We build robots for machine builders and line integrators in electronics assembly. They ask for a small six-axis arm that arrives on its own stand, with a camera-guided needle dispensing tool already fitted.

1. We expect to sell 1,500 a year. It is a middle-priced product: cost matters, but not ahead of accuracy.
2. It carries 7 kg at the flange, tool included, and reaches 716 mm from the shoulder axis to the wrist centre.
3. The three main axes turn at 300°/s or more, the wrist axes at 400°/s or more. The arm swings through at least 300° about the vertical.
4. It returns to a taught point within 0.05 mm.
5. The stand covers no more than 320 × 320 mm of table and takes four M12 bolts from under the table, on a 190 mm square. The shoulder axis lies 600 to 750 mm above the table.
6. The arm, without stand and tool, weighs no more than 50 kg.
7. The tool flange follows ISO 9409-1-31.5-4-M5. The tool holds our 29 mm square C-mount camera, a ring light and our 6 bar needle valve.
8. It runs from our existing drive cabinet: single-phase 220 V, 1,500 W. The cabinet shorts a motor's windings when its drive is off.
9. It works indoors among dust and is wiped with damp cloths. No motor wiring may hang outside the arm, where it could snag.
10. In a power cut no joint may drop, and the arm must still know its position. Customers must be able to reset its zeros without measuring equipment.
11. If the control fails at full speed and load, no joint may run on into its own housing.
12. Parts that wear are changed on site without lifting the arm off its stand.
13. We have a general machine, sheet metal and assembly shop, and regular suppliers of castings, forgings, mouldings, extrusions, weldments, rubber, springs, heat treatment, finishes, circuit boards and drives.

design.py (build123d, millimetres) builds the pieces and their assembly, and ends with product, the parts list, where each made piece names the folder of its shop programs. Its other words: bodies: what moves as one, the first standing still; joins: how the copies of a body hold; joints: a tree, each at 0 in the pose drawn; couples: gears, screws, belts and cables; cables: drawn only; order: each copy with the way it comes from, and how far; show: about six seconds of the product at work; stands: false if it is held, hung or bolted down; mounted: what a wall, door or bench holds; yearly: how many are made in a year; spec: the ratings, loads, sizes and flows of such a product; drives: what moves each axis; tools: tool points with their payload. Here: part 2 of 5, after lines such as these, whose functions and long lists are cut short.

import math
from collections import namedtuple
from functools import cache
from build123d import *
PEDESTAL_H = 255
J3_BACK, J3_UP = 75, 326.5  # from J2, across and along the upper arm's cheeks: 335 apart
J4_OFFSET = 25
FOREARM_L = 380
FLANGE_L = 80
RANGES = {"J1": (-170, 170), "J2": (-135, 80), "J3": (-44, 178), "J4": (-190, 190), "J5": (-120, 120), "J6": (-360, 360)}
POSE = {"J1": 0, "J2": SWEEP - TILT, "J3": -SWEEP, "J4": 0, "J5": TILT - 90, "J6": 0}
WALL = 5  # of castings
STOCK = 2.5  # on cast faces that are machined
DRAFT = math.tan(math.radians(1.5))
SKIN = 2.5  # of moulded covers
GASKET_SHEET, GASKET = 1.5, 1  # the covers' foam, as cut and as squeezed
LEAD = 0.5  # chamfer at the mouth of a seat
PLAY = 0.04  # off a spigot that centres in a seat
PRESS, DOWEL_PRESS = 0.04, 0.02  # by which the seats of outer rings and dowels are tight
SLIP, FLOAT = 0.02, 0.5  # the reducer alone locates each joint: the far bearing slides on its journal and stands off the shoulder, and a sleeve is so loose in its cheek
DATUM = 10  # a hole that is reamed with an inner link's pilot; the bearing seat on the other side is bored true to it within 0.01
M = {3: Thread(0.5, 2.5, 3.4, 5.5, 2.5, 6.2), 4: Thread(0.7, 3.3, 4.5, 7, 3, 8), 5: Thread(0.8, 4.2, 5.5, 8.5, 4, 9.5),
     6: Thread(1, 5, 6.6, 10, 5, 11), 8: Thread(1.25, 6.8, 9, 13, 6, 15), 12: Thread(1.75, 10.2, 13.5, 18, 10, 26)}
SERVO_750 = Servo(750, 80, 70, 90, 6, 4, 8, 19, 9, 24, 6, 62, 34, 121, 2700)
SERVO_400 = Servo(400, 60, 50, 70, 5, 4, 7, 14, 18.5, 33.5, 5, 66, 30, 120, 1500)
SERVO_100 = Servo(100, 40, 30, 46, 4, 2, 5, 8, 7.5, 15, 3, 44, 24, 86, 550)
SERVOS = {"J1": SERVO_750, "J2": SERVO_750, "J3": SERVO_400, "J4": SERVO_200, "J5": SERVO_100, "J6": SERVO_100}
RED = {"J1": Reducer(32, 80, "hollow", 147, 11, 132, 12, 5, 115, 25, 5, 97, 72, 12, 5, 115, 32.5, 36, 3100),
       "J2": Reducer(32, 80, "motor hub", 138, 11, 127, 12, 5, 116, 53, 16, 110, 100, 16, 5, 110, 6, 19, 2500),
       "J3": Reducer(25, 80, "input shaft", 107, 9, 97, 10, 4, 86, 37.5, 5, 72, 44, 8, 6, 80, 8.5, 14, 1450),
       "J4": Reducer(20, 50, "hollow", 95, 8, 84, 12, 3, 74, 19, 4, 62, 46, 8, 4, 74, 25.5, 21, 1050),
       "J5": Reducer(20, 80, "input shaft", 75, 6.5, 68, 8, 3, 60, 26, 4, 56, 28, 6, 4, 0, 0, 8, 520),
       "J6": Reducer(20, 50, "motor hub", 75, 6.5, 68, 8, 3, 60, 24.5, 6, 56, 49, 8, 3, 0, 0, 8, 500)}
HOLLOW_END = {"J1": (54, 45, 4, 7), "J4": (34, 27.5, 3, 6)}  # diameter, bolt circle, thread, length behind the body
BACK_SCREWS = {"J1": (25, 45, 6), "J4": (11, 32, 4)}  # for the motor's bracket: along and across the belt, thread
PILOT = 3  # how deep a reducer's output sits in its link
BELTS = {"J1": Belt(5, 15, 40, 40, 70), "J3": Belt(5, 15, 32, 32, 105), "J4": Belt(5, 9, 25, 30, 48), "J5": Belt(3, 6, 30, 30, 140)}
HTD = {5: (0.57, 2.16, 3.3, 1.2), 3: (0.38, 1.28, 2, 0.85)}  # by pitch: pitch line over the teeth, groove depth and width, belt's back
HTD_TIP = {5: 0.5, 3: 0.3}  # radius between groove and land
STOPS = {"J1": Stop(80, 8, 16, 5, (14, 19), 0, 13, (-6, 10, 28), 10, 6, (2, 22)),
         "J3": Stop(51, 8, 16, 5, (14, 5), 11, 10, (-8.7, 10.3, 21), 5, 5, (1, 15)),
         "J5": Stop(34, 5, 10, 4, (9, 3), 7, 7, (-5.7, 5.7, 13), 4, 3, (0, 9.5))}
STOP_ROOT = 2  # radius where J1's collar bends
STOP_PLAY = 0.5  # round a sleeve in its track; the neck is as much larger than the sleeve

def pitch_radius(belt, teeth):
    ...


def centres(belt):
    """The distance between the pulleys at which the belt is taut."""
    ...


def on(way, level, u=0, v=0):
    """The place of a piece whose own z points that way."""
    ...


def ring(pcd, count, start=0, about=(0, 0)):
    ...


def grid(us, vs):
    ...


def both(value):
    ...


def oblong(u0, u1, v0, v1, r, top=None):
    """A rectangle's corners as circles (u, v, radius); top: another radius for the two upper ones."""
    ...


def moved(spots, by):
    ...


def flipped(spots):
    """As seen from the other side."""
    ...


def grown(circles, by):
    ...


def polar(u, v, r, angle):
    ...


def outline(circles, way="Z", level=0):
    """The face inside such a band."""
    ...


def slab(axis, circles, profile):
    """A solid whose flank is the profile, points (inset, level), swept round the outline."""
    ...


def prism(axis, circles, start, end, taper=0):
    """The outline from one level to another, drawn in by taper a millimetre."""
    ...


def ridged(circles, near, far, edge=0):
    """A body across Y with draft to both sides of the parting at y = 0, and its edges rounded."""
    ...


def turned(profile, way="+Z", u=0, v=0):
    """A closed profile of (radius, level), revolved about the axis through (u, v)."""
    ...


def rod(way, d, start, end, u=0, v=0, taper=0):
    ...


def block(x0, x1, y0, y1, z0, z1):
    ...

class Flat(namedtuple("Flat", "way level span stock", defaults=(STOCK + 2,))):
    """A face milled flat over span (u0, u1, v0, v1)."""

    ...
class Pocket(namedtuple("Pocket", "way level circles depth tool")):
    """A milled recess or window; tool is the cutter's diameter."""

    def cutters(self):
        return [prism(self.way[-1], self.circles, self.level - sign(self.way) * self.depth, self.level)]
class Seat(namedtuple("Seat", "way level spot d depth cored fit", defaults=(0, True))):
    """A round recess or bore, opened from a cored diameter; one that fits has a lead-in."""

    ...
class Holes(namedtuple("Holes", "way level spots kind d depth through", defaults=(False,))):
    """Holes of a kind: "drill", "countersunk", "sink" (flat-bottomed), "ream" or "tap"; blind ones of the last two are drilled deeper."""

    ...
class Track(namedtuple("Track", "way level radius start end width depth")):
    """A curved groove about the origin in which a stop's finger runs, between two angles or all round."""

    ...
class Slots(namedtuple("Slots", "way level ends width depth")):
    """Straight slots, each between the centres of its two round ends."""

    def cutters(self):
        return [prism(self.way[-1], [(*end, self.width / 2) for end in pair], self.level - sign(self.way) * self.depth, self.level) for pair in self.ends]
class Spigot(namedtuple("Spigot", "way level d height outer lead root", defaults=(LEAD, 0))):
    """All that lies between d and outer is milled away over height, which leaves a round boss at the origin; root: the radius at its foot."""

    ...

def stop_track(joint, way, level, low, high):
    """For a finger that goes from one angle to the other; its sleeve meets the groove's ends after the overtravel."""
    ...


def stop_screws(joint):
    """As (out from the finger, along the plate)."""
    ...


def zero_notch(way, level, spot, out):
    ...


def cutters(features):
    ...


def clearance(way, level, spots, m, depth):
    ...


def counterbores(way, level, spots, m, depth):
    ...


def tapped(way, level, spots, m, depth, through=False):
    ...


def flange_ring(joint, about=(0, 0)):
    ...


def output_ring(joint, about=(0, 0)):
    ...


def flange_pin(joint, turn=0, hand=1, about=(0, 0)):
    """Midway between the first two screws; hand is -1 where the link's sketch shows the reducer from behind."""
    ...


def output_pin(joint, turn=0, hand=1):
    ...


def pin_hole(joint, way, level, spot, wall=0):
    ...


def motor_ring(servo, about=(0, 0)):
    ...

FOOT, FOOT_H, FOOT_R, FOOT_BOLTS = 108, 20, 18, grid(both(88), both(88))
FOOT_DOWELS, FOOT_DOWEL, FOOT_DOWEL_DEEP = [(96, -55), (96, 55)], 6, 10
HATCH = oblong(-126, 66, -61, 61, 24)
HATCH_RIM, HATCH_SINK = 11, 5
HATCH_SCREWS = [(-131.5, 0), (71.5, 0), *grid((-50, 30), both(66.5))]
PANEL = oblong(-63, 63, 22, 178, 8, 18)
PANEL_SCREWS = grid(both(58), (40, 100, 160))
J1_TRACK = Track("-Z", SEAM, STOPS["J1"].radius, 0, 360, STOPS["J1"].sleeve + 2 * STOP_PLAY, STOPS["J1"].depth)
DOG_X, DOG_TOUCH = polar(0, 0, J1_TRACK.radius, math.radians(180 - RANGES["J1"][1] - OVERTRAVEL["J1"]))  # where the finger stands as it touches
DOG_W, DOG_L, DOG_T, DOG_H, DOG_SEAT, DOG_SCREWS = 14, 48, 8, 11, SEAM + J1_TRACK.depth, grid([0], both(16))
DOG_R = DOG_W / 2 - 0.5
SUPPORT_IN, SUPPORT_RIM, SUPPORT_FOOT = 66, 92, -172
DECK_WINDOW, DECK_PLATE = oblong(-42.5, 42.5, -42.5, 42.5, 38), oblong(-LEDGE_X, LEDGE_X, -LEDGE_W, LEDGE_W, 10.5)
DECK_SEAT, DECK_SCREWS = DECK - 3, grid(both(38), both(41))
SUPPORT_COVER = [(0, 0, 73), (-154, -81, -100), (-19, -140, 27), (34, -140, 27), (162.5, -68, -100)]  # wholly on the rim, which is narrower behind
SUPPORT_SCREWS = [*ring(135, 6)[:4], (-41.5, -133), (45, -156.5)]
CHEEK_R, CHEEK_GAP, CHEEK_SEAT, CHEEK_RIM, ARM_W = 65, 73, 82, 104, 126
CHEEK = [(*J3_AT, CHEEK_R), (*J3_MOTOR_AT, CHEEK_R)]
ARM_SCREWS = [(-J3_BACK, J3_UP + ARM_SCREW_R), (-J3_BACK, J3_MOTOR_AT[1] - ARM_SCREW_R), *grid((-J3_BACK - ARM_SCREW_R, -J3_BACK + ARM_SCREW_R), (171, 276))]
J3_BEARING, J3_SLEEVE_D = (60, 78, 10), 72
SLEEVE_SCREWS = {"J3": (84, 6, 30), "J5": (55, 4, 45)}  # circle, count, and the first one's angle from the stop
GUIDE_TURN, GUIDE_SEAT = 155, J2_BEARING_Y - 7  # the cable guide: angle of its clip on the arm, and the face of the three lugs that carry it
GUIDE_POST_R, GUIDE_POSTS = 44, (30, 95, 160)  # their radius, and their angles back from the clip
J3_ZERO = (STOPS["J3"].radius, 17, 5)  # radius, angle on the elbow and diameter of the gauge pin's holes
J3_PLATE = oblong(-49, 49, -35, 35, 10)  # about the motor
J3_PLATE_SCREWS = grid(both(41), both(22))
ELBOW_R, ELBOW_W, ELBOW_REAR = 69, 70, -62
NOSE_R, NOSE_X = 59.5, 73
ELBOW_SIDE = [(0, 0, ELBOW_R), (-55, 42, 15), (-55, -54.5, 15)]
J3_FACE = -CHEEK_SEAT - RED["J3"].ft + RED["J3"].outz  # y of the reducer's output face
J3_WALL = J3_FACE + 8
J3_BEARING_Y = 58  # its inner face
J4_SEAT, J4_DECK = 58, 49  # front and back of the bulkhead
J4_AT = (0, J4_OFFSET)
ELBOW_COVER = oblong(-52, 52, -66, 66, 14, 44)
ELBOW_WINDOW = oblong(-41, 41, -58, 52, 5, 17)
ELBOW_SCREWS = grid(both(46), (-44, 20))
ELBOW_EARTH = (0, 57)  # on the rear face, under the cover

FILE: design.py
@cache
def elbow_skin():
    with BuildPart() as skin:
        add(turned([(0, -70), (NOSE_R - 14, -70), (NOSE_R, -36, 50), (NOSE_R, NOSE_X + 5), (0, NOSE_X + 5)], "X", *J4_AT))
        add(ridged(ELBOW_SIDE, -ELBOW_W, ELBOW_W, 6))
        add(ridged(oblong(ELBOW_REAR - 4, NOSE_X + 4, -120, 120, 5), -80, 80), mode=Mode.INTERSECT)
    return skin.part


@cache
def elbow_room():
    with BuildPart() as room:
        add(turned([(0, ELBOW_REAR + 10), (NOSE_R - 14, ELBOW_REAR + 10), (NOSE_R - WALL, -32, 30), (NOSE_R - WALL, J4_DECK, 4), (0, J4_DECK)], "X", *J4_AT))
        add(ridged(grown(ELBOW_SIDE, -WALL - 0.5), 7 - ELBOW_W, ELBOW_W - STOPS["J3"].depth - WALL, 4))
        add([block(J4_DECK, 90, -80, 80, -80, 100), block(-90, ELBOW_REAR + 10, -80, 80, -80, 100)], mode=Mode.SUBTRACT)
        add([rod("Y", 100, -75, J3_WALL + 1.5), rod("Y", 92, 75, J3_BEARING_Y - 5)], mode=Mode.SUBTRACT)
        add(prism("X", ELBOW_WINDOW, ELBOW_REAR - 6, ELBOW_REAR + 16))
        bore, well = RED["J4"].back / 2 - STOCK, RED["J4"].od / 2 - 1.5
        add(turned([(0, J4_DECK - 4), (bore, J4_DECK - 4), (bore, J4_SEAT + STOCK), (well, J4_SEAT + STOCK), (well, NOSE_X + 6), (0, NOSE_X + 6)], "X", *J4_AT))
        add(rod("Y", 67, 45, ELBOW_W + 1))
    return room.part


ELBOW_CUTS = [
    Seat("-Y", -ELBOW_W, (0, 0), RED["J3"].body + 4, ELBOW_W + J3_FACE - PILOT, 0, False),
    Seat("-Y", J3_FACE - PILOT, (0, 0), RED["J3"].outd, PILOT),
    clearance("-Y", J3_FACE, output_ring("J3"), 6, J3_WALL + 1.5 - J3_FACE),
    pin_hole("J3", "-Y", J3_FACE, output_pin("J3", hand=-1)),
    Holes("-Y", J3_FACE, [(0, 0)], "ream", DATUM, J3_WALL + 1.5 - J3_FACE, True),
    Seat("+Y", ELBOW_W, (0, 0), J3_BEARING[1] - PRESS, ELBOW_W - J3_BEARING_Y, 67),
    Seat("+Y", J3_BEARING_Y, (0, 0), J3_BEARING[1] - 6, 5, 67, False),
    stop_track("J3", "+Y", ELBOW_W, *(POSE["J3"] - 90 - end for end in RANGES["J3"][::-1])),
    Holes("+Y", ELBOW_W, [polar(0, 0, J3_ZERO[0], math.radians(J3_ZERO[1]))], "ream", J3_ZERO[2], 6),
    counterbores("+Y", J3_WALL + 2, output_ring("J3"), 6, 2),
    Flat("+X", NOSE_X, (-NOSE_R - 2, NOSE_R + 2, J4_OFFSET - NOSE_R - 2, J4_OFFSET + NOSE_R + 2), 4),
    Seat("+X", NOSE_X, J4_AT, RED["J4"].od + 2, NOSE_X - J4_SEAT, RED["J4"].back - 6, False),
    Seat("+X", J4_SEAT, J4_AT, RED["J4"].back, J4_SEAT - J4_DECK, RED["J4"].back - 2 * STOCK),
    tapped("+X", J4_SEAT, flange_ring("J4", J4_AT), 3, J4_SEAT - J4_DECK, True),
    pin_hole("J4", "+X", J4_SEAT, flange_pin("J4", 90, about=J4_AT)),
    zero_notch("+X", NOSE_X, (0, J4_OFFSET + NOSE_R), (0, 1)),
    Flat("-X", ELBOW_REAR, (-ELBOW_W - 2, ELBOW_W + 2, -ELBOW_R - 2, J4_OFFSET + NOSE_R), 8),
    tapped("-X", ELBOW_REAR, [*ELBOW_SCREWS, ELBOW_EARTH], 4, 10, True),
]


def make_elbow():
    with BuildPart() as elbow:
        add(elbow_skin())
        add(elbow_room(), mode=Mode.SUBTRACT)
        add(cutters(ELBOW_CUTS), mode=Mode.SUBTRACT)
    return elbow.part


# ---------------------------------------------------------------- forearm: x along J4 from above J3
FOREARM_X = NOSE_X + 2
TINE_GAP, TINE_SEAT, TINE_RIM, FOREARM_W = 43, 49, 55, 71
CROTCH = 288
J5_AT = (FOREARM_L, 0)
J5_MOTOR_AT = (FOREARM_L - centres(BELTS["J5"]), 0)
FOREARM_SIDE = [(96, -36, 14), (230, -12.5, 41), (*J5_AT, 48), (230, 12.5, 41), (96, 36, 14)]
FOREARM_CROWN = 6.5
FOREARM_SCREWS = [*grid([96], both(43)), *grid([222], both(48)), *grid([FOREARM_L + 4], both(43))]
J4_FACE = J4_SEAT + RED["J4"].outz  # x of the reducer's output face
J4_WALL = J4_FACE + 11
J5_BEARING, J5_SLEEVE_D = (40, 52, 7), 46
J5_STOP = (FOREARM_L + STOPS["J5"].radius, 0)
J5_ZERO = (STOPS["J5"].radius, 125, 3)  # radius, angle on the wrist and diameter of the gauge pin's holes
J5_GAUGE = polar(*J5_AT, J5_ZERO[0], math.radians(J5_ZERO[1] + 90))
TINE_FACED, TINE_STOCK = 46, 2  # so far behind J5 the inner faces of the tines are milled, since the wrist's nose passes 1 from them
J5_WINDOW = moved(oblong(-24, 24, -23, 23, 7), J5_MOTOR_AT)
J5_PLATE = oblong(-27, 27, -35, 35, 8)  # about the motor
J5_PLATE_SCREWS = grid(both(17), both(29))
J5_PLATE_WALL = 10  # two pads inside the near wall give these screws their thread
HAND_WINDOWS = {s: oblong(J4_WALL + 2, end, -33, 33, 10) for s, end in ((-1, 172), (1, 150))}  # by side
CROTCH_HOLE = 56  # for the driver of J4's screws
PAD, PAD_TOP, PAD_W = (88, 256), 63, 24  # carries lamp, air outlets and user socket
LAMP_AT, AIR_AT, SOCKET_AT = (98, -12), [(126, -15), (132, 0)], (228, 0)
SOCKET_SCREWS = ring(32, 2)
FOREARM_CLIP, TRAY_CLIP = (157, 2), (178, -12)  # inside and outside the far wall


def crowned(circles, half):
    """Across Y, with top and bottom arched over the outline."""
    slope = FOREARM_CROWN / (TINE_RIM - 16)
    rise = slope * (half - TINE_RIM)
    return slab("Y", circles, [(rise, -half), (-FOREARM_CROWN, -16, 150), (-FOREARM_CROWN - 16 * DRAFT, 0), (-FOREARM_CROWN, 16, 150), (rise, half)])


def tine_gap(grow=0):
    return ridged(grown(oblong(CROTCH, FOREARM_L + 85, -85, 85, 10), grow), -TINE_GAP - grow, TINE_GAP + grow, 4 + grow)


@cache
def forearm_skin():
    with BuildPart() as skin:
        add(crowned(FOREARM_SIDE, TINE_RIM + STOCK))
        add(turned([(0, FOREARM_X - 5), (NOSE_R, FOREARM_X - 5), (NOSE_R, 83, 6), (NOSE_R - 7, 104), (0, 104)], "X"))
        add(ridged(oblong(FOREARM_X - 4, 500, -120, 120, 5), -80, 80), mode=Mode.INTERSECT)
        add(ridged([(PAD[1] - 10, 56, 10), (PAD[0] + 10, 56, 10)], -PAD_W, PAD_W, 4))
    return skin.part


@cache
def forearm_room():
    floor, top = TINE_SEAT + 1.5, TINE_RIM + STOCK + 1
    with BuildPart() as room:
        add(ridged(grown(FOREARM_SIDE, -2), -TINE_GAP - 2.5, TINE_GAP + 2.5, 6))
        add([tine_gap(WALL + 3), block(60, J4_WALL + 2, -60, 60, -60, 60)], mode=Mode.SUBTRACT)
        pads = [moved(oblong(-24, 24, *sorted((s * 23.5, s * 60)), 6), J5_MOTOR_AT) for s in both(1)]
        add([prism("Y", pad, J5_PLATE_WALL - TINE_SEAT, -TINE_SEAT, -DRAFT) for pad in pads], mode=Mode.SUBTRACT)
        add(tine_gap())
        add([rod("Y", 2 * TINE_FACED - 2, s * (TINE_GAP - TINE_STOCK), s * TINE_SEAT, *J5_AT) for s in both(1)], mode=Mode.SUBTRACT)
        add(rod("X", CROTCH_HOLE, CROTCH - 12, CROTCH + 6))
        for s, d in ((-1, RED["J5"].body), (1, J5_SLEEVE_D)):
            with BuildPart():
                add(slab("Y", grown(FOREARM_SIDE, -WALL), [(3, s * floor), (0.3, s * floor, 2), (0, s * top)]))
                add([rod("Y", 10, s * top, s * TINE_SEAT, *spot, taper=-DRAFT) for spot in FOREARM_SCREWS], mode=Mode.SUBTRACT)
            add([prism("Y", window, s * 38, s * (floor + 2)) for window in (J5_WINDOW, HAND_WINDOWS[s])])
            add(rod("Y", d - 2 * STOCK, s * 38, s * (floor + 2), *J5_AT))
    return room.part


FOREARM_SPAN = (FOREARM_X - 5, FOREARM_L + 51, -56, 56)
TINE_FACES = Pocket("+X", FOREARM_L + 49, oblong(-TINE_GAP, TINE_GAP, -75, 75, 10), 49 + TINE_FACED, 20)
FOREARM_CUTS = [
    Flat("-X", FOREARM_X, (-NOSE_R - 2, NOSE_R + 2, -NOSE_R - 2, NOSE_R + 2), 4),
    Seat("-X", FOREARM_X, (0, 0), RED["J4"].outd, J4_FACE - FOREARM_X),
    Holes("-X", J4_FACE, [(0, 0)], "drill", 22, J4_WALL + 2 - J4_FACE, True),
    clearance("-X", J4_FACE, output_ring("J4"), 4, J4_WALL + 2 - J4_FACE),
    pin_hole("J4", "-X", J4_FACE, output_pin("J4", 90)),
    zero_notch("-X", FOREARM_X, (0, NOSE_R), (0, 1)),
    TINE_FACES,
    *(cut for s, way in ((-1, "-Y"), (1, "+Y")) for cut in (
        Flat(way, s * TINE_RIM, FOREARM_SPAN, 5),
        tapped(way, s * TINE_RIM, FOREARM_SCREWS, 3, 5.5),
        Pocket(way, s * TINE_RIM, oblong(J4_WALL, J4_WALL + 24, -37, 37, 10.5), TINE_RIM + 0.5, 20))),
    Seat("-Y", -TINE_RIM, J5_AT, RED["J5"].od + 1, TINE_RIM - TINE_SEAT, RED["J5"].body - 6, False),
    Seat("-Y", -TINE_SEAT, J5_AT, RED["J5"].body, TINE_SEAT - TINE_GAP, RED["J5"].body - 2 * STOCK),
    tapped("-Y", -TINE_SEAT, flange_ring("J5", J5_AT), 3, TINE_SEAT - TINE_GAP, True),
    pin_hole("J5", "-Y", -TINE_SEAT, flange_pin("J5", hand=-1, about=J5_AT), TINE_SEAT - TINE_GAP),
    Pocket("-Y", -TINE_RIM, moved(oblong(-30, 30, -37, 37, 8), J5_MOTOR_AT), TINE_RIM - TINE_SEAT, 14),
    tapped("-Y", -TINE_SEAT, moved(J5_PLATE_SCREWS, J5_MOTOR_AT), 4, J5_PLATE_WALL, True),
    Seat("+Y", TINE_RIM, J5_AT, 73, TINE_RIM - TINE_SEAT, J5_SLEEVE_D - 6, False),
    Seat("+Y", TINE_SEAT, J5_AT, J5_SLEEVE_D, TINE_SEAT - TINE_GAP, J5_SLEEVE_D - 2 * STOCK),
    tapped("+Y", TINE_SEAT, ring(*SLEEVE_SCREWS["J5"], J5_AT), 3, TINE_SEAT - TINE_GAP, True),
    Pocket("+Y", TINE_RIM, moved(oblong(-9, 7, -15, 15, 3.2), J5_STOP), TINE_RIM - TINE_SEAT, 6),
    Holes("+Y", TINE_SEAT, [J5_STOP], "ream", STOPS["J5"].sleeve + STOP_PLAY, TINE_SEAT - TINE_GAP, True),
    tapped("+Y", TINE_SEAT, moved(stop_screws("J5"), J5_STOP), 3, TINE_SEAT - TINE_GAP, True),
    Holes("+Y", TINE_SEAT, [J5_GAUGE], "ream", J5_ZERO[2], TINE_SEAT - TINE_GAP, True),
    tapped("+Y", TINE_SEAT + 1.5, [FOREARM_CLIP, TRAY_CLIP], 4, TINE_SEAT + 1.5 - TINE_GAP - 2.5, True),
    Flat("+Z", PAD_TOP, (PAD[0] - 2, PAD[1] + 2, -PAD_W - 2, PAD_W + 2), 4),
    tapped("+Z", PAD_TOP, AIR_AT, 5, 17, True),
    tapped("+Z", PAD_TOP, [LAMP_AT], 8, 17, True),
    Holes("+Z", PAD_TOP, [SOCKET_AT], "drill", 18, 15, True),
    tapped("+Z", PAD_TOP, moved(SOCKET_SCREWS, SOCKET_AT), 3, 7),
]


def make_forearm():
    with BuildPart() as forearm:
        add(forearm_skin())
        add(forearm_room(), mode=Mode.SUBTRACT)
        add(cutters(FOREARM_CUTS), mode=Mode.SUBTRACT)
    return forearm.part


# ---------------------------------------------------------------- wrist body: origin at the wrist centre, J6 along z
WRIST_R, WRIST_HUB_R, WRIST_W = 40.5, 44, 41.5
WRIST_TOP, WRIST_FRONT, WRIST_CAST = 33, -42, WRIST_W + TINE_STOCK
J5_FACE = -TINE_SEAT - RED["J5"].ft + RED["J5"].outz  # y of the reducer's output face
J5_WALL = J5_FACE + 8
J5_BEARING_Y = 30  # its inner face
WRIST_BORE = 58
WRIST_SCREWS = ring(69, 4, 45)
J6_TURN = 22.5
J6_SCREWS = ring(RED["J6"].pcd, RED["J6"].n, J6_TURN)
J6_PIN = flange_pin("J6", J6_TURN, -1)  # it goes through the nose into the body


@cache
def wrist_skin():
    with BuildPart() as skin:
        add(rod("Z", 2 * WRIST_R, WRIST_FRONT - 6, WRIST_TOP + 6))
        add(turned([(0, -WRIST_CAST), (WRIST_HUB_R - 1, -WRIST_CAST, 4), (WRIST_HUB_R, 0), (WRIST_HUB_R - 1, WRIST_CAST, 4), (0, WRIST_CAST)], "Y"))
        add(ridged(oblong(-70, 70, WRIST_FRONT - 3.5, WRIST_TOP + 3.5, 5), -60, 60), mode=Mode.INTERSECT)
    return skin.part


@cache
def wrist_room():
    with BuildPart() as room:
        add(rod("Z", WRIST_BORE - 2, WRIST_FRONT - 5, WRIST_TOP + 5))
        add(turned([(0, -27), (WRIST_R - WALL, -27, 5), (WRIST_R - WALL, 22, 5), (0, 22)]))
        add(block(-50, 50, -50, J5_WALL, -30, 60), mode=Mode.SUBTRACT)
        add(rod("Y", 66, J5_BEARING_Y - 3, 50), mode=Mode.SUBTRACT)
        add(rod("Y", 43, 15, WRIST_CAST + 1))
    return room.part


WRIST_CUTS = [
    *(Flat(way, y, (-46, 46, WRIST_FRONT - 5, WRIST_TOP + 5), TINE_STOCK) for way, y in (("-Y", -WRIST_W), ("+Y", WRIST_W))),
    Seat("-Y", -WRIST_W, (0, 0), RED["J5"].body + 4, WRIST_W + J5_FACE - PILOT, 0, False),
    Seat("-Y", J5_FACE - PILOT, (0, 0), RED["J5"].outd, PILOT),
    clearance("-Y", J5_FACE, output_ring("J5"), 4, J5_WALL - J5_FACE),
    pin_hole("J5", "-Y", J5_FACE, output_pin("J5", hand=-1), J5_WALL - J5_FACE),
    Holes("-Y", J5_FACE, [(0, 0)], "ream", DATUM, J5_WALL - J5_FACE, True),
    Seat("+Y", WRIST_W, (0, 0), J5_BEARING[1] - PRESS, WRIST_W - J5_BEARING_Y, 43),
    Seat("+Y", J5_BEARING_Y, (0, 0), J5_BEARING[1] - 4, 4, 43, False),
    stop_track("J5", "+Y", WRIST_W, *(-90 - end for end in RANGES["J5"][::-1])),
    Holes("+Y", WRIST_W, [polar(0, 0, J5_ZERO[0], math.radians(J5_ZERO[1]))], "ream", J5_ZERO[2], 4),
    counterbores("+Y", J5_WALL, output_ring("J5"), 4, 3),
    Flat("-Z", WRIST_FRONT, (-46, 46, -46, 46), 4),
    Seat("-Z", WRIST_FRONT, (0, 0), WRIST_BORE + 2, 5, WRIST_BORE - 2),
    tapped("-Z", WRIST_FRONT, J6_SCREWS, 3, 6.5),
    pin_hole("J6", "-Z", WRIST_FRONT, J6_PIN),
    Flat("+Z", WRIST_TOP, (-46, 46, -46, 46), 4),
    tapped("+Z", WRIST_TOP, WRIST_SCREWS, 3, 6),
]


def make_wrist_body():
    with BuildPart() as wrist:
        add(wrist_skin())
        add(wrist_room(), mode=Mode.SUBTRACT)
        add(cutters(WRIST_CUTS), mode=Mode.SUBTRACT)
    return wrist.part


# ---------------------------------------------------------------- moulded covers: the rim lies on z = 0
# circles: the outline; lip: height of the upright edge; bevel: how far the slope runs in; blend: radius of both creases; inserts: M4, for the user's cable clips
Cover = namedtuple("Cover", "circles height lip bevel blend screws m inserts", defaults=((),))
COVERS = {
    "Upper arm": Cover(moved(CHEEK, (J3_BACK, -J3_UP)), ARM_W - CHEEK_RIM - GASKET, 9, 13, 11, moved(ARM_SCREWS, (J3_BACK, -J3_UP)), 4, grid(both(32), [22])),
    "Forearm": Cover(FOREARM_SIDE, FOREARM_W - TINE_RIM - GASKET, 6, 9, 5, FOREARM_SCREWS, 3, [(354, 27)]),
    "Shoulder": Cover(flipped(SUPPORT_COVER), ARM_W - SUPPORT_RIM - GASKET, 20, 11, 10, flipped(SUPPORT_SCREWS), 4),
    "Elbow": Cover(ELBOW_COVER, 31, 22, 7, 6, ELBOW_SCREWS, 4),
    "Wrist": Cover([(0.25, 0, WRIST_R - 0.25), (-0.25, 0, WRIST_R - 0.25)], 18, 3.5, 20, 6, WRIST_SCREWS, 3),
}
COVER_SEAT = 3  # under the screws' heads
# Brass limiters, by thread: tube and flange. They stand on the casting, so the screws clamp metal and set the gasket's squeeze
LIMITER = {3: (4.3, 5.4), 4: (5.5, 7.4)}
INSERT = (5, 6)  # diameter and length


def cover_shell(cover, wall=0):
    """The outside, or with a wall the room inside."""
    lip, top = DRAFT * cover.lip, cover.height - wall
    slope = math.atan2(cover.bevel - lip, cover.height - cover.lip)
    knee, brow = wall * math.tan(slope / 2), wall * math.tan(math.pi / 4 - slope / 2)
    r, edge = cover.blend - wall, cover.bevel + brow
    return slab("Z", cover.circles, [(wall, 0), (lip + wall, cover.lip - knee, r), (edge, top, r), (edge + r * math.tan(math.pi / 4 - slope / 2) + 0.3, top)])


def screw_well(m, d, top, spot):
    """A well of diameter d, and under it the hole in which a limiter is tight."""
    hole = (LIMITER[m][0] - 0.02 * m) / 2
    return turned([(0, 0), (hole, 0), (hole, COVER_SEAT), (d / 2, COVER_SEAT), (d / 2 + DRAFT * top / 2, top), (0, top)], "Z", *spot)


def cover_wells(cover):
    """The wells of the screws and the holes of the inserts."""
    top = cover.height + 1
    return ([screw_well(cover.m, M[cover.m].head + 0.8, top, spot) for spot in cover.screws]
            + [rod("Z", INSERT[0], cover.height - INSERT[1] - 1, top, *spot) for spot in cover.inserts])


def cover_room(cover):
    r = M[cover.m].head / 2 + 2.3
    with BuildPart() as room:
        add(cover_shell(cover, SKIN))
        add([rod("Z", 2 * r, -1, cover.height, *spot, taper=-DRAFT / 2) for spot in cover.screws], mode=Mode.SUBTRACT)
        for spot in cover.inserts:
            add(rod("Z", INSERT[0] + 4, cover.height - INSERT[1] - 2.5, cover.height, *spot, taper=-DRAFT), mode=Mode.SUBTRACT)
    return room.part


def moulded_cover(cover):
    with BuildPart() as shell:
        add(cover_shell(cover))
        add(cover_room(cover), mode=Mode.SUBTRACT)
        add(cover_wells(cover), mode=Mode.SUBTRACT)
    return shell.part


def make_upper_arm_cover():
    return moulded_cover(COVERS["Upper arm"])


def make_forearm_cover():
    return moulded_cover(COVERS["Forearm"])


def make_shoulder_cover():
    return moulded_cover(COVERS["Shoulder"])


def make_elbow_cover():
    return moulded_cover(COVERS["Elbow"])


def make_wrist_cover():
    return moulded_cover(COVERS["Wrist"])


# ---------------------------------------------------------------- flat pieces, on z = 0
Plate = namedtuple("Plate", "circles t windows holes", defaults=((), ()))


def flat_piece(plate):
    with BuildPart() as piece:
        extrude(outline(plate.circles), plate.t, dir=(0, 0, 1))
        if plate.windows:
            extrude([outline(window) for window in plate.windows], plate.t, dir=(0, 0, 1), mode=Mode.SUBTRACT)
        add(cutters(plate.holes), mode=Mode.SUBTRACT)
    return piece.part


def through(t, spots, d):
    return Holes("+Z", t, spots, "drill", d, t, True)


def slots(spots, m, along):
    return [[(u + along[0], v + along[1], M[m].clear / 2), (u - along[0], v - along[1], M[m].clear / 2)] for u, v in spots]


# pedestal
PEDESTAL, PEDESTAL_X, SLAB_T, BOARD_T = 275, -20, 20, 12
SIDE_T = 15
PEDESTAL_IN, SIDE_IN, PEDESTAL_UP = PEDESTAL / 2 - BOARD_T, PEDESTAL / 2 - SIDE_T, PEDESTAL_H / 2 - SLAB_T  # half the inside's length, width and height
PEDESTAL_EDGE = SIDE_IN + SIDE_T / 2
WEB_SCREWS = (-76, 0, 76)
WEB_X = 110  # in front of the top's opening, through which J1's drive is served once the rear end is off
SLAB_TO_SIDE, END_TO_SIDE, END_TO_SLAB = both(85), both(92), both(70)
SLAB_SCREWS = grid(SLAB_TO_SIDE, both(PEDESTAL_EDGE))
TABLE_BOLTS = grid(both(95), both(95))  # M12, put in from under the table


def countersunk(t, spots):
    return Holes("+Z", t, spots, "countersunk", M[6].clear, t, True)


def edge_taps(axis, half, spots):
    return [tapped(s + axis, level, spots, 6, 15) for s, level in zip("-+", both(half))]


def pedestal_slab(*holes, windows=()):
    return Plate(oblong(-PEDESTAL_IN, PEDESTAL_IN, -PEDESTAL / 2, PEDESTAL / 2, 0.5), SLAB_T, windows,
                 [countersunk(SLAB_T, SLAB_SCREWS), *edge_taps("X", PEDESTAL_IN, grid(END_TO_SLAB, [SLAB_T / 2])), *holes])


def pedestal_wall(half):
    return oblong(-half, half, -PEDESTAL_UP, PEDESTAL_UP, 0.5)


END_SCREWS = [*grid(both(PEDESTAL_EDGE), END_TO_SIDE), *grid(END_TO_SLAB, both(PEDESTAL_UP + SLAB_T / 2))]

# base panel
PANEL_SHEET, PANEL_GASKET, PANEL_HOLE = 1, 0.8, 4.2  # its rubber gasket: as cut, as squeezed at 0.8 N m on the screws, and its holes
PANEL_T, PLUG_AT, PLUG_SCREWS = 4, (-13, 100), grid(both(16), both(51.5))  # size 16B heavy-duty connector
AIR_INLETS = grid([-45], (150, 124, 98))  # two lines to the forearm, and the purge
BOARD, BOARD_AT, BOARD_SCREWS, STANDOFF = (38, 58), (31, 131), grid(both(15), both(25)), 6
PACK, PACK_AT, PACK_SCREWS = (32, 52, 17), (31, 67), grid([0], both(30))  # the battery's box stands outside, so that its lid is all that comes off
PACK_LID, PACK_LID_SCREWS, PACK_LEADS, PACK_BUSH = 2, grid([0], both(21)), (31, 79), 8
EARTH_AT = (-45, 52)

# tool: the origin is the middle of the flange's face, x points forward
TOOL_W, TOOL_T, TOOL_REAR, TOOL_TOP, TOOL_UNDER = 34, 10, -31, 4, -8
SPINE_X, SPINE_END = 17, -207
GUSSET_T = 4
GUSSET_SPINE, GUSSET_TOP = grid([SPINE_X + TOOL_T / 2], (-47, -79)), grid((-24, 0), [TOOL_UNDER + TOOL_T / 2])
OPTICS_X, CAMERA, CAMERA_Z, CAMERA_L = 88, 29, -55, 46
BLOCK_W, BLOCK_Z = 15, (-110, -52)
BLOCK_SCREWS, CAMERA_SCREWS, BLOCK_TIE = grid([0], (-102, -58)), grid([0], (-90, -70)), (38, -61)
VALVE, VALVE_SCREWS = 24, grid([0], (-188, -172))
LIGHT, LIGHT_PLATE_T, LIGHT_SCREWS = (93, 50, 28), 3, ring(74, 4, 45, (OPTICS_X, 0))  # outside, bore, height
LIGHT_LEAD, LIGHT_GRIP = (OPTICS_X + 12, 35), (8, 12)  # where the light's lead leaves it; diameter and height of its cord grip
LIGHT_PLATE_SCREWS = grid([SPINE_X + TOOL_T / 2], both(20))
ISO_PCD, ISO_PILOT, ISO_PILOT_L, ISO_RECESS, ISO_DOWEL = 31.5, 40, 6, 20, 5  # ISO 9409-1-31.5-4-M5
ISO_SCREWS, ISO_DOWEL_AT = ring(ISO_PCD, 4, 45), (-ISO_PCD / 2, 0)

PLATES = {
    "Pedestal top": pedestal_slab(tapped("+Z", SLAB_T, moved(FOOT_BOLTS, (-PEDESTAL_X, 0)), 12, SLAB_T, True),
                                  Holes("+Z", SLAB_T, moved(FOOT_DOWELS, (-PEDESTAL_X, 0)), "ream", FOOT_DOWEL - DOWEL_PRESS, 8),
                                  windows=[moved(grown(HATCH, HATCH_RIM), (-PEDESTAL_X, 0))]),
    "Pedestal foot": pedestal_slab(tapped("+Z", SLAB_T, TABLE_BOLTS, 12, SLAB_T, True)),
    "Pedestal side": Plate(pedestal_wall(PEDESTAL_IN), SIDE_T, (), [countersunk(SIDE_T, grid([WEB_X], WEB_SCREWS)), *edge_taps("X", PEDESTAL_IN, grid(END_TO_SIDE, [SIDE_T / 2])),
                                                                    *edge_taps("Y", PEDESTAL_UP, grid(SLAB_TO_SIDE, [SIDE_T / 2]))]),
    "Pedestal web": Plate(pedestal_wall(SIDE_IN), BOARD_T, (), edge_taps("X", SIDE_IN, grid(WEB_SCREWS, [BOARD_T / 2]))),
    "Pedestal end": Plate(oblong(-PEDESTAL / 2, PEDESTAL / 2, -PEDESTAL_H / 2, PEDESTAL_H / 2, 0.5), BOARD_T, (), [countersunk(BOARD_T, END_SCREWS)]),
    "Bottom cover": Plate(grown(HATCH, HATCH_RIM - 0.5), 1.5, (), [through(1.5, HATCH_SCREWS, M[4].clear)]),
    "Connector plate": Plate(PANEL, PANEL_T, [moved(oblong(-17.5, 17.5, -43, 43, 2), PLUG_AT)], [
        through(PANEL_T, PANEL_SCREWS, M[4].clear), through(PANEL_T, [PACK_LEADS], PACK_BUSH), tapped("+Z", PANEL_T, [*moved(PLUG_SCREWS, PLUG_AT), EARTH_AT], 4, PANEL_T, True),
        tapped("+Z", PANEL_T, AIR_INLETS, 5, PANEL_T, True), tapped("+Z", PANEL_T, moved(BOARD_SCREWS, BOARD_AT) + moved(PACK_SCREWS, PACK_AT), 3, PANEL_T, True)]),
    "Deck cover": Plate(grown(DECK_PLATE, -0.5), 1.5, (), [through(1.5, DECK_SCREWS, M[4].clear)]),
    "J3 motor plate": Plate(J3_PLATE, 5, slots(J3_PLATE_SCREWS, 5, (0, 2.5)), [through(5, [(0, 0)], SERVO_400.pilot + 0.3), tapped("+Z", 5, motor_ring(SERVO_400), 5, 5, True)]),
    "J5 motor plate": Plate(J5_PLATE, 4, slots(J5_PLATE_SCREWS, 4, (2, 0)), [through(4, [(0, 0)], SERVO_100.pilot + 0.3), tapped("+Z", 4, motor_ring(SERVO_100), 4, 4, True)]),
    "Tool gusset": Plate([(SPINE_X + TOOL_T - 1, -110, 1), (SPINE_X + TOOL_T - 1, TOOL_TOP - 1, 1), (TOOL_REAR + 1, TOOL_TOP - 1, 1), (TOOL_REAR + 2, -58, 2), (-10, -109, 2)],
                         GUSSET_T, (), [through(GUSSET_T, GUSSET_SPINE + GUSSET_TOP, M[4].clear)]),
    "Tool spine": Plate(oblong(-TOOL_W, TOOL_W, SPINE_END, TOOL_UNDER, 0.5), TOOL_T, (), [
        through(TOOL_T, BLOCK_SCREWS, M[5].clear), through(TOOL_T, VALVE_SCREWS, M[4].clear),
        *(tapped(way, y, [(z, TOOL_T / 2) for _, z in GUSSET_SPINE], 4, 9) for way, y in (("-X", -TOOL_W), ("+X", TOOL_W))),
        tapped("-Y", SPINE_END, [(y, TOOL_T / 2) for _, y in LIGHT_PLATE_SCREWS], 4, 9)]),
    "Light plate": Plate([(OPTICS_X, 0, LIGHT[0] / 2 - 2), (SPINE_X + 3, 27, 3), (SPINE_X + 3, -27, 3)], LIGHT_PLATE_T, (), [
        through(LIGHT_PLATE_T, [(OPTICS_X, 0)], LIGHT[1]), through(LIGHT_PLATE_T, [LIGHT_LEAD], LIGHT_GRIP[0] + 1),
        through(LIGHT_PLATE_T, LIGHT_SCREWS, M[3].clear), through(LIGHT_PLATE_T, LIGHT_PLATE_SCREWS, M[4].clear)]),
}


def make_pedestal_top():
    return flat_piece(PLATES["Pedestal top"])


def make_pedestal_foot():
    return flat_piece(PLATES["Pedestal foot"])


def make_pedestal_side():
    return flat_piece(PLATES["Pedestal side"])


def make_pedestal_web():
    return flat_piece(PLATES["Pedestal web"])


def make_pedestal_end():
    return flat_piece(PLATES["Pedestal end"])


def make_bottom_cover():
    return flat_piece(PLATES["Bottom cover"])


def make_connector_plate():
    return flat_piece(PLATES["Connector plate"])


def make_deck_cover():
    return flat_piece(PLATES["Deck cover"])


def make_j3_motor_plate():
    return flat_piece(PLATES["J3 motor plate"])


def make_j5_motor_plate():
    return flat_piece(PLATES["J5 motor plate"])


def make_tool_gusset():
    return flat_piece(PLATES["Tool gusset"])


def make_tool_spine():
    return flat_piece(PLATES["Tool spine"])


def make_light_plate():
    return flat_piece(PLATES["Light plate"])


# Gaskets follow the rims; a cover's passes inside its limiters, the panel's has an ear at each screw
GASKET_W, GASKET_WEB, GASKET_INSET = 4, 3.1, 0.2


def bays(cover, r):
    """From each screw out through the rim."""
    rim = outline(cover.circles).outer_wire()
    ways = [(rim.closest_points(Vertex(*spot, 0))[0] - Vector(spot)).normalized() * 12 for spot in cover.screws]
    return [outline([(x, y, r), (x + way.X, y + way.Y, r)]) for (x, y), way in zip(cover.screws, ways)]


def bitten(circles, bites, blend):
    """The outline less the bites, with the corners that they leave rounded."""
    with BuildSketch() as face:
        add(outline(circles))
        add(bites, mode=Mode.SUBTRACT)
        offset(amount=-blend)
        offset(amount=blend)
    return face.sketch


def gasket(name):
    cover = COVERS[name]
    notch = LIMITER[cover.m][1] / 2 + 0.1
    with BuildPart() as seal:
        extrude(bitten(grown(cover.circles, -GASKET_INSET), bays(cover, notch), 0.6), GASKET_SHEET, dir=(0, 0, 1))
        extrude(bitten(grown(cover.circles, -GASKET_INSET - GASKET_W), bays(cover, notch + GASKET_WEB), 0.6), GASKET_SHEET, dir=(0, 0, 1), mode=Mode.SUBTRACT)
    return seal.part


def make_upper_arm_gasket():
    return gasket("Upper arm")


def make_forearm_gasket():
    return gasket("Forearm")


def make_shoulder_gasket():
    return gasket("Shoulder")


def make_elbow_gasket():
    return gasket("Elbow")


def make_wrist_gasket():
    return gasket("Wrist")


def make_panel_gasket():
    ears = [outline([(x, y, PANEL_HOLE / 2 + GASKET_WEB), (1.2 * x, y, PANEL_HOLE / 2 + GASKET_WEB)]) for x, y in PANEL_SCREWS]
    with BuildPart() as seal:
        extrude(outline(grown(PANEL, -GASKET_INSET)), PANEL_SHEET, dir=(0, 0, 1))
        extrude(bitten(grown(PANEL, -GASKET_INSET - GASKET_W), ears, 0.6), PANEL_SHEET, dir=(0, 0, 1), mode=Mode.SUBTRACT)
        add(cutters([through(PANEL_SHEET, PANEL_SCREWS, PANEL_HOLE)]), mode=Mode.SUBTRACT)
    return seal.part


# ---------------------------------------------------------------- belt stages behind the hollow reducers, in the reducer's frame
def pulley_width(belt):
    return belt.width + 4


def input_end(joint):
    return -RED[joint].depth - HOLLOW_END[joint][3]


def belt_level(joint):
    return input_end(joint) - BELTS[joint].width / 2


def motor_level(joint):
    return belt_level(joint) - pulley_width(BELTS[joint]) / 2 - SERVOS[joint].neck


def back_screws(joint):
    along, across, _ = BACK_SCREWS[joint]
    return grid(both(along), both(across))


BRACKET_T = 7
BRACKET_CLIP, CLIP_POST = {"J1": (0, -45), "J4": (14, -21)}, 45  # a post behind each bracket carries the clip at which the joint's twist begins
BRACKETS = {"J1": (38, 53, 37, 58), "J4": (20, 37, 27, 34)}  # half length of the rails, half width outside and inside, cable hole
BELT_SLACK, BELT_TAKE_UP = 3, 1.5  # the motor slides in so far to take its belt, is pulled out with a force gauge, and clamped


def bracket_block(joint):
    half, wide = BRACKETS[joint][:2]
    return -math.floor(centres(BELTS[joint]) + SERVOS[joint].frame / 2), half, -wide, wide, motor_level(joint), -RED[joint].depth


def bracket_cuts(joint):
    (half, wide, inner, hole), servo = BRACKETS[joint], SERVOS[joint]
    x0, *_, low, top = bracket_block(joint)
    motor, deck = (-centres(BELTS[joint]), 0), low + BRACKET_T
    ends = [((x - BELT_SLACK, y), (x + BELT_TAKE_UP, y)) for x, y in back_screws(joint)]
    return [Pocket("+Z", top, oblong(x0 - 12, -half, -wide - 12, wide + 12, 12), top - deck, 20),
            Pocket("+Z", top, oblong(-half - 11, half + 11, -inner, inner, 10.5), top - deck, 20),
            Seat("+Z", deck, motor, servo.pilot, BRACKET_T), Seat("+Z", deck, (0, 0), hole, BRACKET_T, 0, False),
            tapped("+Z", deck, motor_ring(servo, motor), servo.screw, BRACKET_T, True),
            tapped("-Z", low, [BRACKET_CLIP[joint]], 4, BRACKET_T + 0.5, abs(BRACKET_CLIP[joint][1]) < inner),
            *(Slots(way, level, ends, M[BACK_SCREWS[joint][2]].clear, (top - low) / 2 + 0.2) for way, level in (("+Z", top), ("-Z", low)))]


def motor_bracket(joint):
    with BuildPart() as bracket:
        add(block(*bracket_block(joint)))
        add(cutters(bracket_cuts(joint)), mode=Mode.SUBTRACT)
    return bracket.part


def make_j1_motor_bracket():
    return motor_bracket("J1")


def make_j4_motor_bracket():
    return motor_bracket("J4")


def tip_radius(belt, teeth):
    return round(pitch_radius(belt, teeth) - HTD[belt.pitch][0], 2)


def groove_sizes(belt, teeth):
    """Centre and radius of a groove's root, and of the rounding between its flank and the land."""
    (_, depth, width, _), tip, r = HTD[belt.pitch], tip_radius(belt, teeth), HTD_TIP[belt.pitch]
    return (tip - depth + width / 2, 0, width / 2), (math.sqrt((tip - r) ** 2 - (width / 2 + r) ** 2), width / 2 + r, r)


def grooves(belt, teeth):
    (root, _, half), (x, y, r) = groove_sizes(belt, teeth)
    land, out = polar(x, y, r, math.atan2(y, x)), polar(x, y, r + 0.5, math.atan2(y, x))
    with BuildSketch(mode=Mode.PRIVATE) as groove:
        with BuildLine():
            CenterArc((root, 0), half, 180, -90)
            Line((root, half), (x, half))
            RadiusArc((x, half), land, -r)
            Polyline(land, out, (out[0] + 1, 0))
            mirror(about=Plane.XZ)
        make_face()
    with BuildSketch() as gaps:
        with PolarLocations(0, teeth):
            add(groove.sketch)
    return gaps.sketch


# ---------------------------------------------------------------- turned pieces: a closed profile of (radius, z), and their holes
Round = namedtuple("Round", "profile holes", defaults=((),))
C = 0.4  # edge break


def ring_pulley_sizes(joint):
    belt, (d, pcd, m, _), end = BELTS[joint], HOLLOW_END[joint], input_end(joint)
    tip, bore, low, top = tip_radius(belt, belt.reducer), RED[joint].bore / 2 + 0.5, end - belt.width - 1, end + 3
    return Round([(bore, low), (tip - 0.8, low), (tip, low + 0.8), (tip, end + 1), (tip + 2.5, end + 1), (tip + 2.5, top), (d / 2 + LEAD, top), (d / 2, top - LEAD), (d / 2, end), (bore, end)],
                 [clearance("-Z", low, ring(pcd, 6), m, end - low)])


CABLE_TUBES = {"J1": (34, 30), "J4": (20, 18.5)}  # outside and bore; the harness fills 22 and 30% of them


def cable_tube_sizes(joint):
    unit, (r, bore) = RED[joint], (d / 2 for d in CABLE_TUBES[joint])
    low, top, rim, mouth = motor_level(joint) - 1, unit.outz - 0.05, unit.bore / 2 + 6.5, 0.4 * (r - bore)
    return Round([(bore + mouth, low), (r - mouth / 2, low), (r, low + mouth / 2), (r, top - 1.9), (rim, top - 1.9), (rim, top), (bore + 0.8, top), (bore, top - 0.8), (bore, low + mouth)])


SLEEVE_FLAT = 45  # the angle, on a sleeve, of the flat that makes room for the stop


def sleeve_screws(joint):
    pcd, count, start = SLEEVE_SCREWS[joint]
    return ring(pcd, count, start + SLEEVE_FLAT)


def sleeve_sizes(joint, flange, t, pilot, wall, bearing, reach, bore, m):
    """z = 0 is the flange's seat; the journal's end lies reach below it. The bearing centres the sleeve: the joint is swung through, and the screws are tightened last."""
    r, j, neck = (pilot - FLOAT) / 2, (bearing[0] - SLIP) / 2, bearing[2] + FLOAT - reach
    flat, turn, width = STOPS[joint].radius + STOPS[joint].plate[0] - 0.5, math.radians(SLEEVE_FLAT), 7
    ends = [polar(*polar(0, 0, flat + width / 2, turn), end, turn + math.pi / 2) for end in both(flange / 4)]
    return Round([(bore / 2 + 1, -reach), (j - LEAD, -reach), (j, LEAD - reach), (j, neck), (j + 2, neck), (j + 2, -wall), (r - LEAD, -wall), (r, LEAD - wall), (r, 0),
                  (flange / 2, 0), (flange / 2, t - C), (flange / 2 - C, t), (bore / 2 + 2, t), (bore / 2, t - 2), (bore / 2, 1 - reach)],
                 [clearance("+Z", t, sleeve_screws(joint), m, t), Slots("+Z", t, [ends], width, t + 0.3)])


ADAPTER_T, ADAPTER_PILOT, ADAPTER_SCREWS = 8, 82.5, ring(98, 4)
ADAPTER_LOW = -RED["J2"].depth - ADAPTER_T
O_RING, O_RING_Z = (80, 1.5), -3.8
FLANGE_SHOULDER = ISO_PILOT_L - FLANGE_L  # the nose ends 1 behind it, so that no tool can touch it
NOSE_D, NOSE_END, J6_SEAT, J6_MOTOR_Z = 84, FLANGE_SHOULDER + 1, -46, -39
NOSE_PLUGS, NOSE_PLUG_Z = 6, -62.5
J6_FACE = J6_SEAT - RED["J6"].outz
FLANGE_D, FLANGE_SINK, SEAL = 60, 1.7, (60, 75, 8)
J3_SLEEVE_T, J5_SLEEVE_T = 5, 4
# J2's cable guide is the drum on which the harness winds. It stands over the encoder on three posts and comes out through the support's throat.
# Its x points to the clip on its web; half of its flange is cut away, for the harness and for the motor's plugs.
GUIDE_D, GUIDE_T, GUIDE_SINK, DRUM_R, DRUM_H = 99, 5, 2.4, 32, 35
GUIDE_WEB, GUIDE_CLIP = (11, 17), (25.2, 0)  # its underside and its top; the screw in it
GUIDE_POST = 40
SHOULDER_POST = GUIDE_SEAT + GUIDE_POST + GUIDE_WEB[1] - SUPPORT_RIM  # it brings the fixed clip level with that one
GUIDE_SCREWS = [polar(0, 0, GUIDE_POST_R, math.radians(a)) for a in GUIDE_POSTS]


def adapter_sizes():
    low, top, r, groove = ADAPTER_LOW, -RED["J2"].depth, ADAPTER_PILOT / 2 - PLAY / 2, O_RING[0] / 2
    seat = SERVO_750.pilot / 2
    return Round([(seat + LEAD, low), (54 - C, low), (54, low + C), (54, top), (r, top), (r, O_RING_Z - 1), (groove, O_RING_Z - 1), (groove, O_RING_Z + 1), (r, O_RING_Z + 1),
                  (r, -1.2 - LEAD), (r - LEAD, -1.2), (15, -1.2), (15, low + 3), (seat, low + 3), (seat, low + LEAD)],
                 [tapped("-Z", low, motor_ring(SERVO_750), 6, ADAPTER_T, True), clearance("-Z", low, ADAPTER_SCREWS, 5, ADAPTER_T)])


def guide_sizes():
    rim, bore, (low, web) = GUIDE_D / 2, DRUM_R - 2, GUIDE_WEB
    return Round([(bore + LEAD, 0), (rim - C, 0), (rim, C), (rim, GUIDE_T - 1), (rim - 1, GUIDE_T), (DRUM_R, GUIDE_T), (DRUM_R, DRUM_H - LEAD), (DRUM_R - LEAD, DRUM_H), (bore + C, DRUM_H),
                  (bore, DRUM_H - C), (bore, web), (18, web), (18, low), (bore, low), (bore, LEAD)],
                 [tapped("+Z", web, [GUIDE_CLIP], 4, web - low, True), Pocket("+Z", DRUM_H, oblong(DRUM_R - 13, DRUM_R + 9, -7, 7, 5.5), DRUM_H - web, 10),
                  Track("-Z", 0, rim, -164, -2, 2 * (rim - DRUM_R) - 1, GUIDE_T + 0.3),
                  counterbores("+Z", GUIDE_T, GUIDE_SCREWS, 4, GUIDE_SINK), clearance("+Z", GUIDE_T - GUIDE_SINK, GUIDE_SCREWS, 4, GUIDE_T - GUIDE_SINK)])


def nose_sizes():
    """J6 stands at zero when the flange's dowel hole is in line with the notch."""
    r, well, spigot, bore = NOSE_D / 2, RED["J6"].od / 2, WRIST_BORE / 2 + 1 - PLAY / 2, SERVO_100.pilot / 2
    return Round([(well + LEAD, NOSE_END), (r - 1.5, NOSE_END), (r, NOSE_END + 1.5), (r, WRIST_FRONT - 1.5), (r - 1.5, WRIST_FRONT), (spigot, WRIST_FRONT), (spigot, J6_MOTOR_Z - LEAD),
                  (spigot - LEAD, J6_MOTOR_Z), (bore + LEAD, J6_MOTOR_Z), (bore, J6_MOTOR_Z - LEAD), (bore, J6_SEAT), (well, J6_SEAT), (well, NOSE_END + LEAD)],
                 [clearance("+Z", WRIST_FRONT, J6_SCREWS, 3, WRIST_FRONT - J6_SEAT), tapped("+Z", J6_MOTOR_Z, motor_ring(SERVO_100), 4, J6_MOTOR_Z - J6_SEAT, True),
                  pin_hole("J6", "+Z", WRIST_FRONT, J6_PIN, WRIST_FRONT - J6_SEAT), zero_notch("-Z", NOSE_END, (-r, 0), (-1, 0))])


def flange_sizes():
    face, r, pilot, recess, seat = -FLANGE_L, FLANGE_D / 2, ISO_PILOT / 2 - 0.01, ISO_RECESS / 2, RED["J6"].outd / 2
    shoulder, skirt = FLANGE_SHOULDER, J6_FACE + RED["J6"].lip - 0.8  # the seal runs on the skirt
    return Round([(recess + LEAD, face), (pilot - LEAD, face), (pilot, face + LEAD), (pilot, shoulder), (r - LEAD, shoulder), (r, shoulder + LEAD), (r, skirt), (seat + LEAD, skirt),
                  (seat, skirt - LEAD), (seat, J6_FACE), (recess, J6_FACE), (recess, face + LEAD)],
                 [counterbores("-Z", shoulder, output_ring("J6"), 3, FLANGE_SINK), clearance("-Z", shoulder + FLANGE_SINK, output_ring("J6"), 3, J6_FACE - shoulder - FLANGE_SINK),
                  pin_hole("J6", "-Z", shoulder, output_pin("J6", hand=-1), J6_FACE - shoulder),
                  tapped("-Z", face, ISO_SCREWS, 5, J6_FACE - face, True), Holes("-Z", face, [ISO_DOWEL_AT], "ream", ISO_DOWEL, 6)])


ROUNDS = {
    "J1 ring pulley": ring_pulley_sizes("J1"), "J4 ring pulley": ring_pulley_sizes("J4"),
    "J1 cable tube": cable_tube_sizes("J1"), "J4 cable tube": cable_tube_sizes("J4"),
    "J3 sleeve": sleeve_sizes("J3", 94, J3_SLEEVE_T, J3_SLEEVE_D, CHEEK_SEAT - CHEEK_GAP, J3_BEARING, CHEEK_SEAT - J3_BEARING_Y, 48, 4),
    "J5 sleeve": sleeve_sizes("J5", 62, J5_SLEEVE_T, J5_SLEEVE_D, TINE_SEAT - TINE_GAP, J5_BEARING, TINE_SEAT - J5_BEARING_Y, 32, 3),
    "J2 motor adapter": adapter_sizes(), "J2 cable guide": guide_sizes(), "Wrist nose": nose_sizes(), "Tool flange": flange_sizes(),
}


def turned_piece(sizes):
    with BuildPart() as piece:
        with BuildSketch(Plane.XZ):
            Polygon(*sizes.profile, align=None)
        revolve(axis=Axis.Z)
        if sizes.holes:
            add(cutters(sizes.holes), mode=Mode.SUBTRACT)
    return piece.part


def ring_pulley(joint):
    belt = BELTS[joint]
    with BuildPart() as pulley:
        add(turned_piece(ROUNDS[joint + " ring pulley"]))
        extrude(Pos(0, 0, input_end(joint) + 1) * grooves(belt, belt.reducer), belt.width + 2, dir=(0, 0, -1), mode=Mode.SUBTRACT)
    return pulley.part


def make_j1_ring_pulley():
    return ring_pulley("J1")


def make_j4_ring_pulley():
    return ring_pulley("J4")


def make_j1_cable_tube():
    return turned_piece(ROUNDS["J1 cable tube"])


def make_j4_cable_tube():
    return turned_piece(ROUNDS["J4 cable tube"])


def make_j3_sleeve():
    return turned_piece(ROUNDS["J3 sleeve"])


def make_j5_sleeve():
    return turned_piece(ROUNDS["J5 sleeve"])


def make_j2_motor_adapter():
    return turned_piece(ROUNDS["J2 motor adapter"])


def make_j2_cable_guide():
    return turned_piece(ROUNDS["J2 cable guide"])


def nose_ports():
    """The grease ports round the nose, each with its z pointing out."""
    return [Rot(0, 0, 360 * k / NOSE_PLUGS) * on("+X", NOSE_D / 2, 0, NOSE_PLUG_Z) for k in range(NOSE_PLUGS)]


def make_wrist_nose():
    with BuildPart() as nose:
        add(turned_piece(ROUNDS["Wrist nose"]))
        with Locations(*nose_ports()):
            Hole(4 / 2, 6)
    return nose.part


def make_tool_flange():
    return turned_piece(ROUNDS["Tool flange"])


# ---------------------------------------------------------------- stops: the finger stands on z = 0, x points away from the joint's axis
def sleeve_level(joint):
    return STOPS[joint].neck + STOPS[joint].collar[1]


def stop_block(joint):
    stop = STOPS[joint]
    inner, outer, half = stop.plate
    return inner, outer, -half, half, -stop.t, sleeve_level(joint) + stop.length


def stop_cuts(joint):
    """J1's screws go in from the finger's side, the others from behind."""
    stop, top = STOPS[joint], stop_block(joint)[-1]
    beyond = 2 * math.hypot(*stop.plate[1:]) + 1
    neck = [Spigot("+Z", stop.neck, stop.sleeve + STOP_PLAY - PLAY, stop.neck, beyond, 0)] if stop.neck else []
    return [Spigot("+Z", top, stop.finger, stop.length, beyond), Spigot("+Z", sleeve_level(joint), *stop.collar, beyond, 0, 0 if neck else STOP_ROOT), *neck,
            clearance("+Z", 0, stop_screws(joint), stop.m, stop.t)]


def stop_finger(joint):
    with BuildPart() as stop:
        add(block(*stop_block(joint)))
        add(cutters(stop_cuts(joint)), mode=Mode.SUBTRACT)
    return stop.part


def make_j1_stop():
    return stop_finger("J1")


def make_j3_stop():
    return stop_finger("J3")


def make_j5_stop():
    return stop_finger("J5")


DOG_BLOCK, DOG_WAIST = (*both(DOG_W / 2), *both(DOG_L / 2), -DOG_T, DOG_H), round(DOG_TOUCH - STOPS["J1"].sleeve / 2, 1)
DOG_CUTS = [
    *(Pocket("+Z", DOG_H, oblong(*both(J1_TRACK.width / 2), *sorted((s * DOG_WAIST, s * (DOG_L / 2 + 10))), STOPS["J1"].sleeve / 2), DOG_H, 12) for s in both(1)),
    counterbores("+Z", 0, DOG_SCREWS, 5, 5),
    clearance("+Z", -5, DOG_SCREWS, 5, DOG_T - 5),
]


def make_j1_dog():
    with BuildPart() as dog:
        extrude(outline(oblong(*DOG_BLOCK[:4], DOG_R), level=-DOG_T), DOG_T + DOG_H, dir=(0, 0, 1))
        add(cutters(DOG_CUTS), mode=Mode.SUBTRACT)
    return dog.part


# ---------------------------------------------------------------- milled pieces of the tool
TOOL_PLATE_BLOCK = (TOOL_REAR, SPINE_X + TOOL_T, -TOOL_W, TOOL_W, TOOL_UNDER, TOOL_TOP)
TOOL_PLATE_CUTS = [
    Seat("+Z", TOOL_TOP, (0, 0), ISO_PILOT + 0.02, TOOL_TOP),
    clearance("+Z", 0, ISO_SCREWS, 5, -TOOL_UNDER),
    Holes("+Z", 0, [ISO_DOWEL_AT], "ream", ISO_DOWEL - DOWEL_PRESS, -TOOL_UNDER, True),
    *(tapped(way, y, GUSSET_TOP, 4, 9) for way, y in (("-Y", -TOOL_W), ("+Y", TOOL_W))),
]
BLOCK_FRONT = OPTICS_X - CAMERA / 2
CAMERA_BLOCK = (SPINE_X + TOOL_T, BLOCK_FRONT, -BLOCK_W, BLOCK_W, *BLOCK_Z)
CAMERA_SINK = BLOCK_FRONT - 16 - SPINE_X - TOOL_T
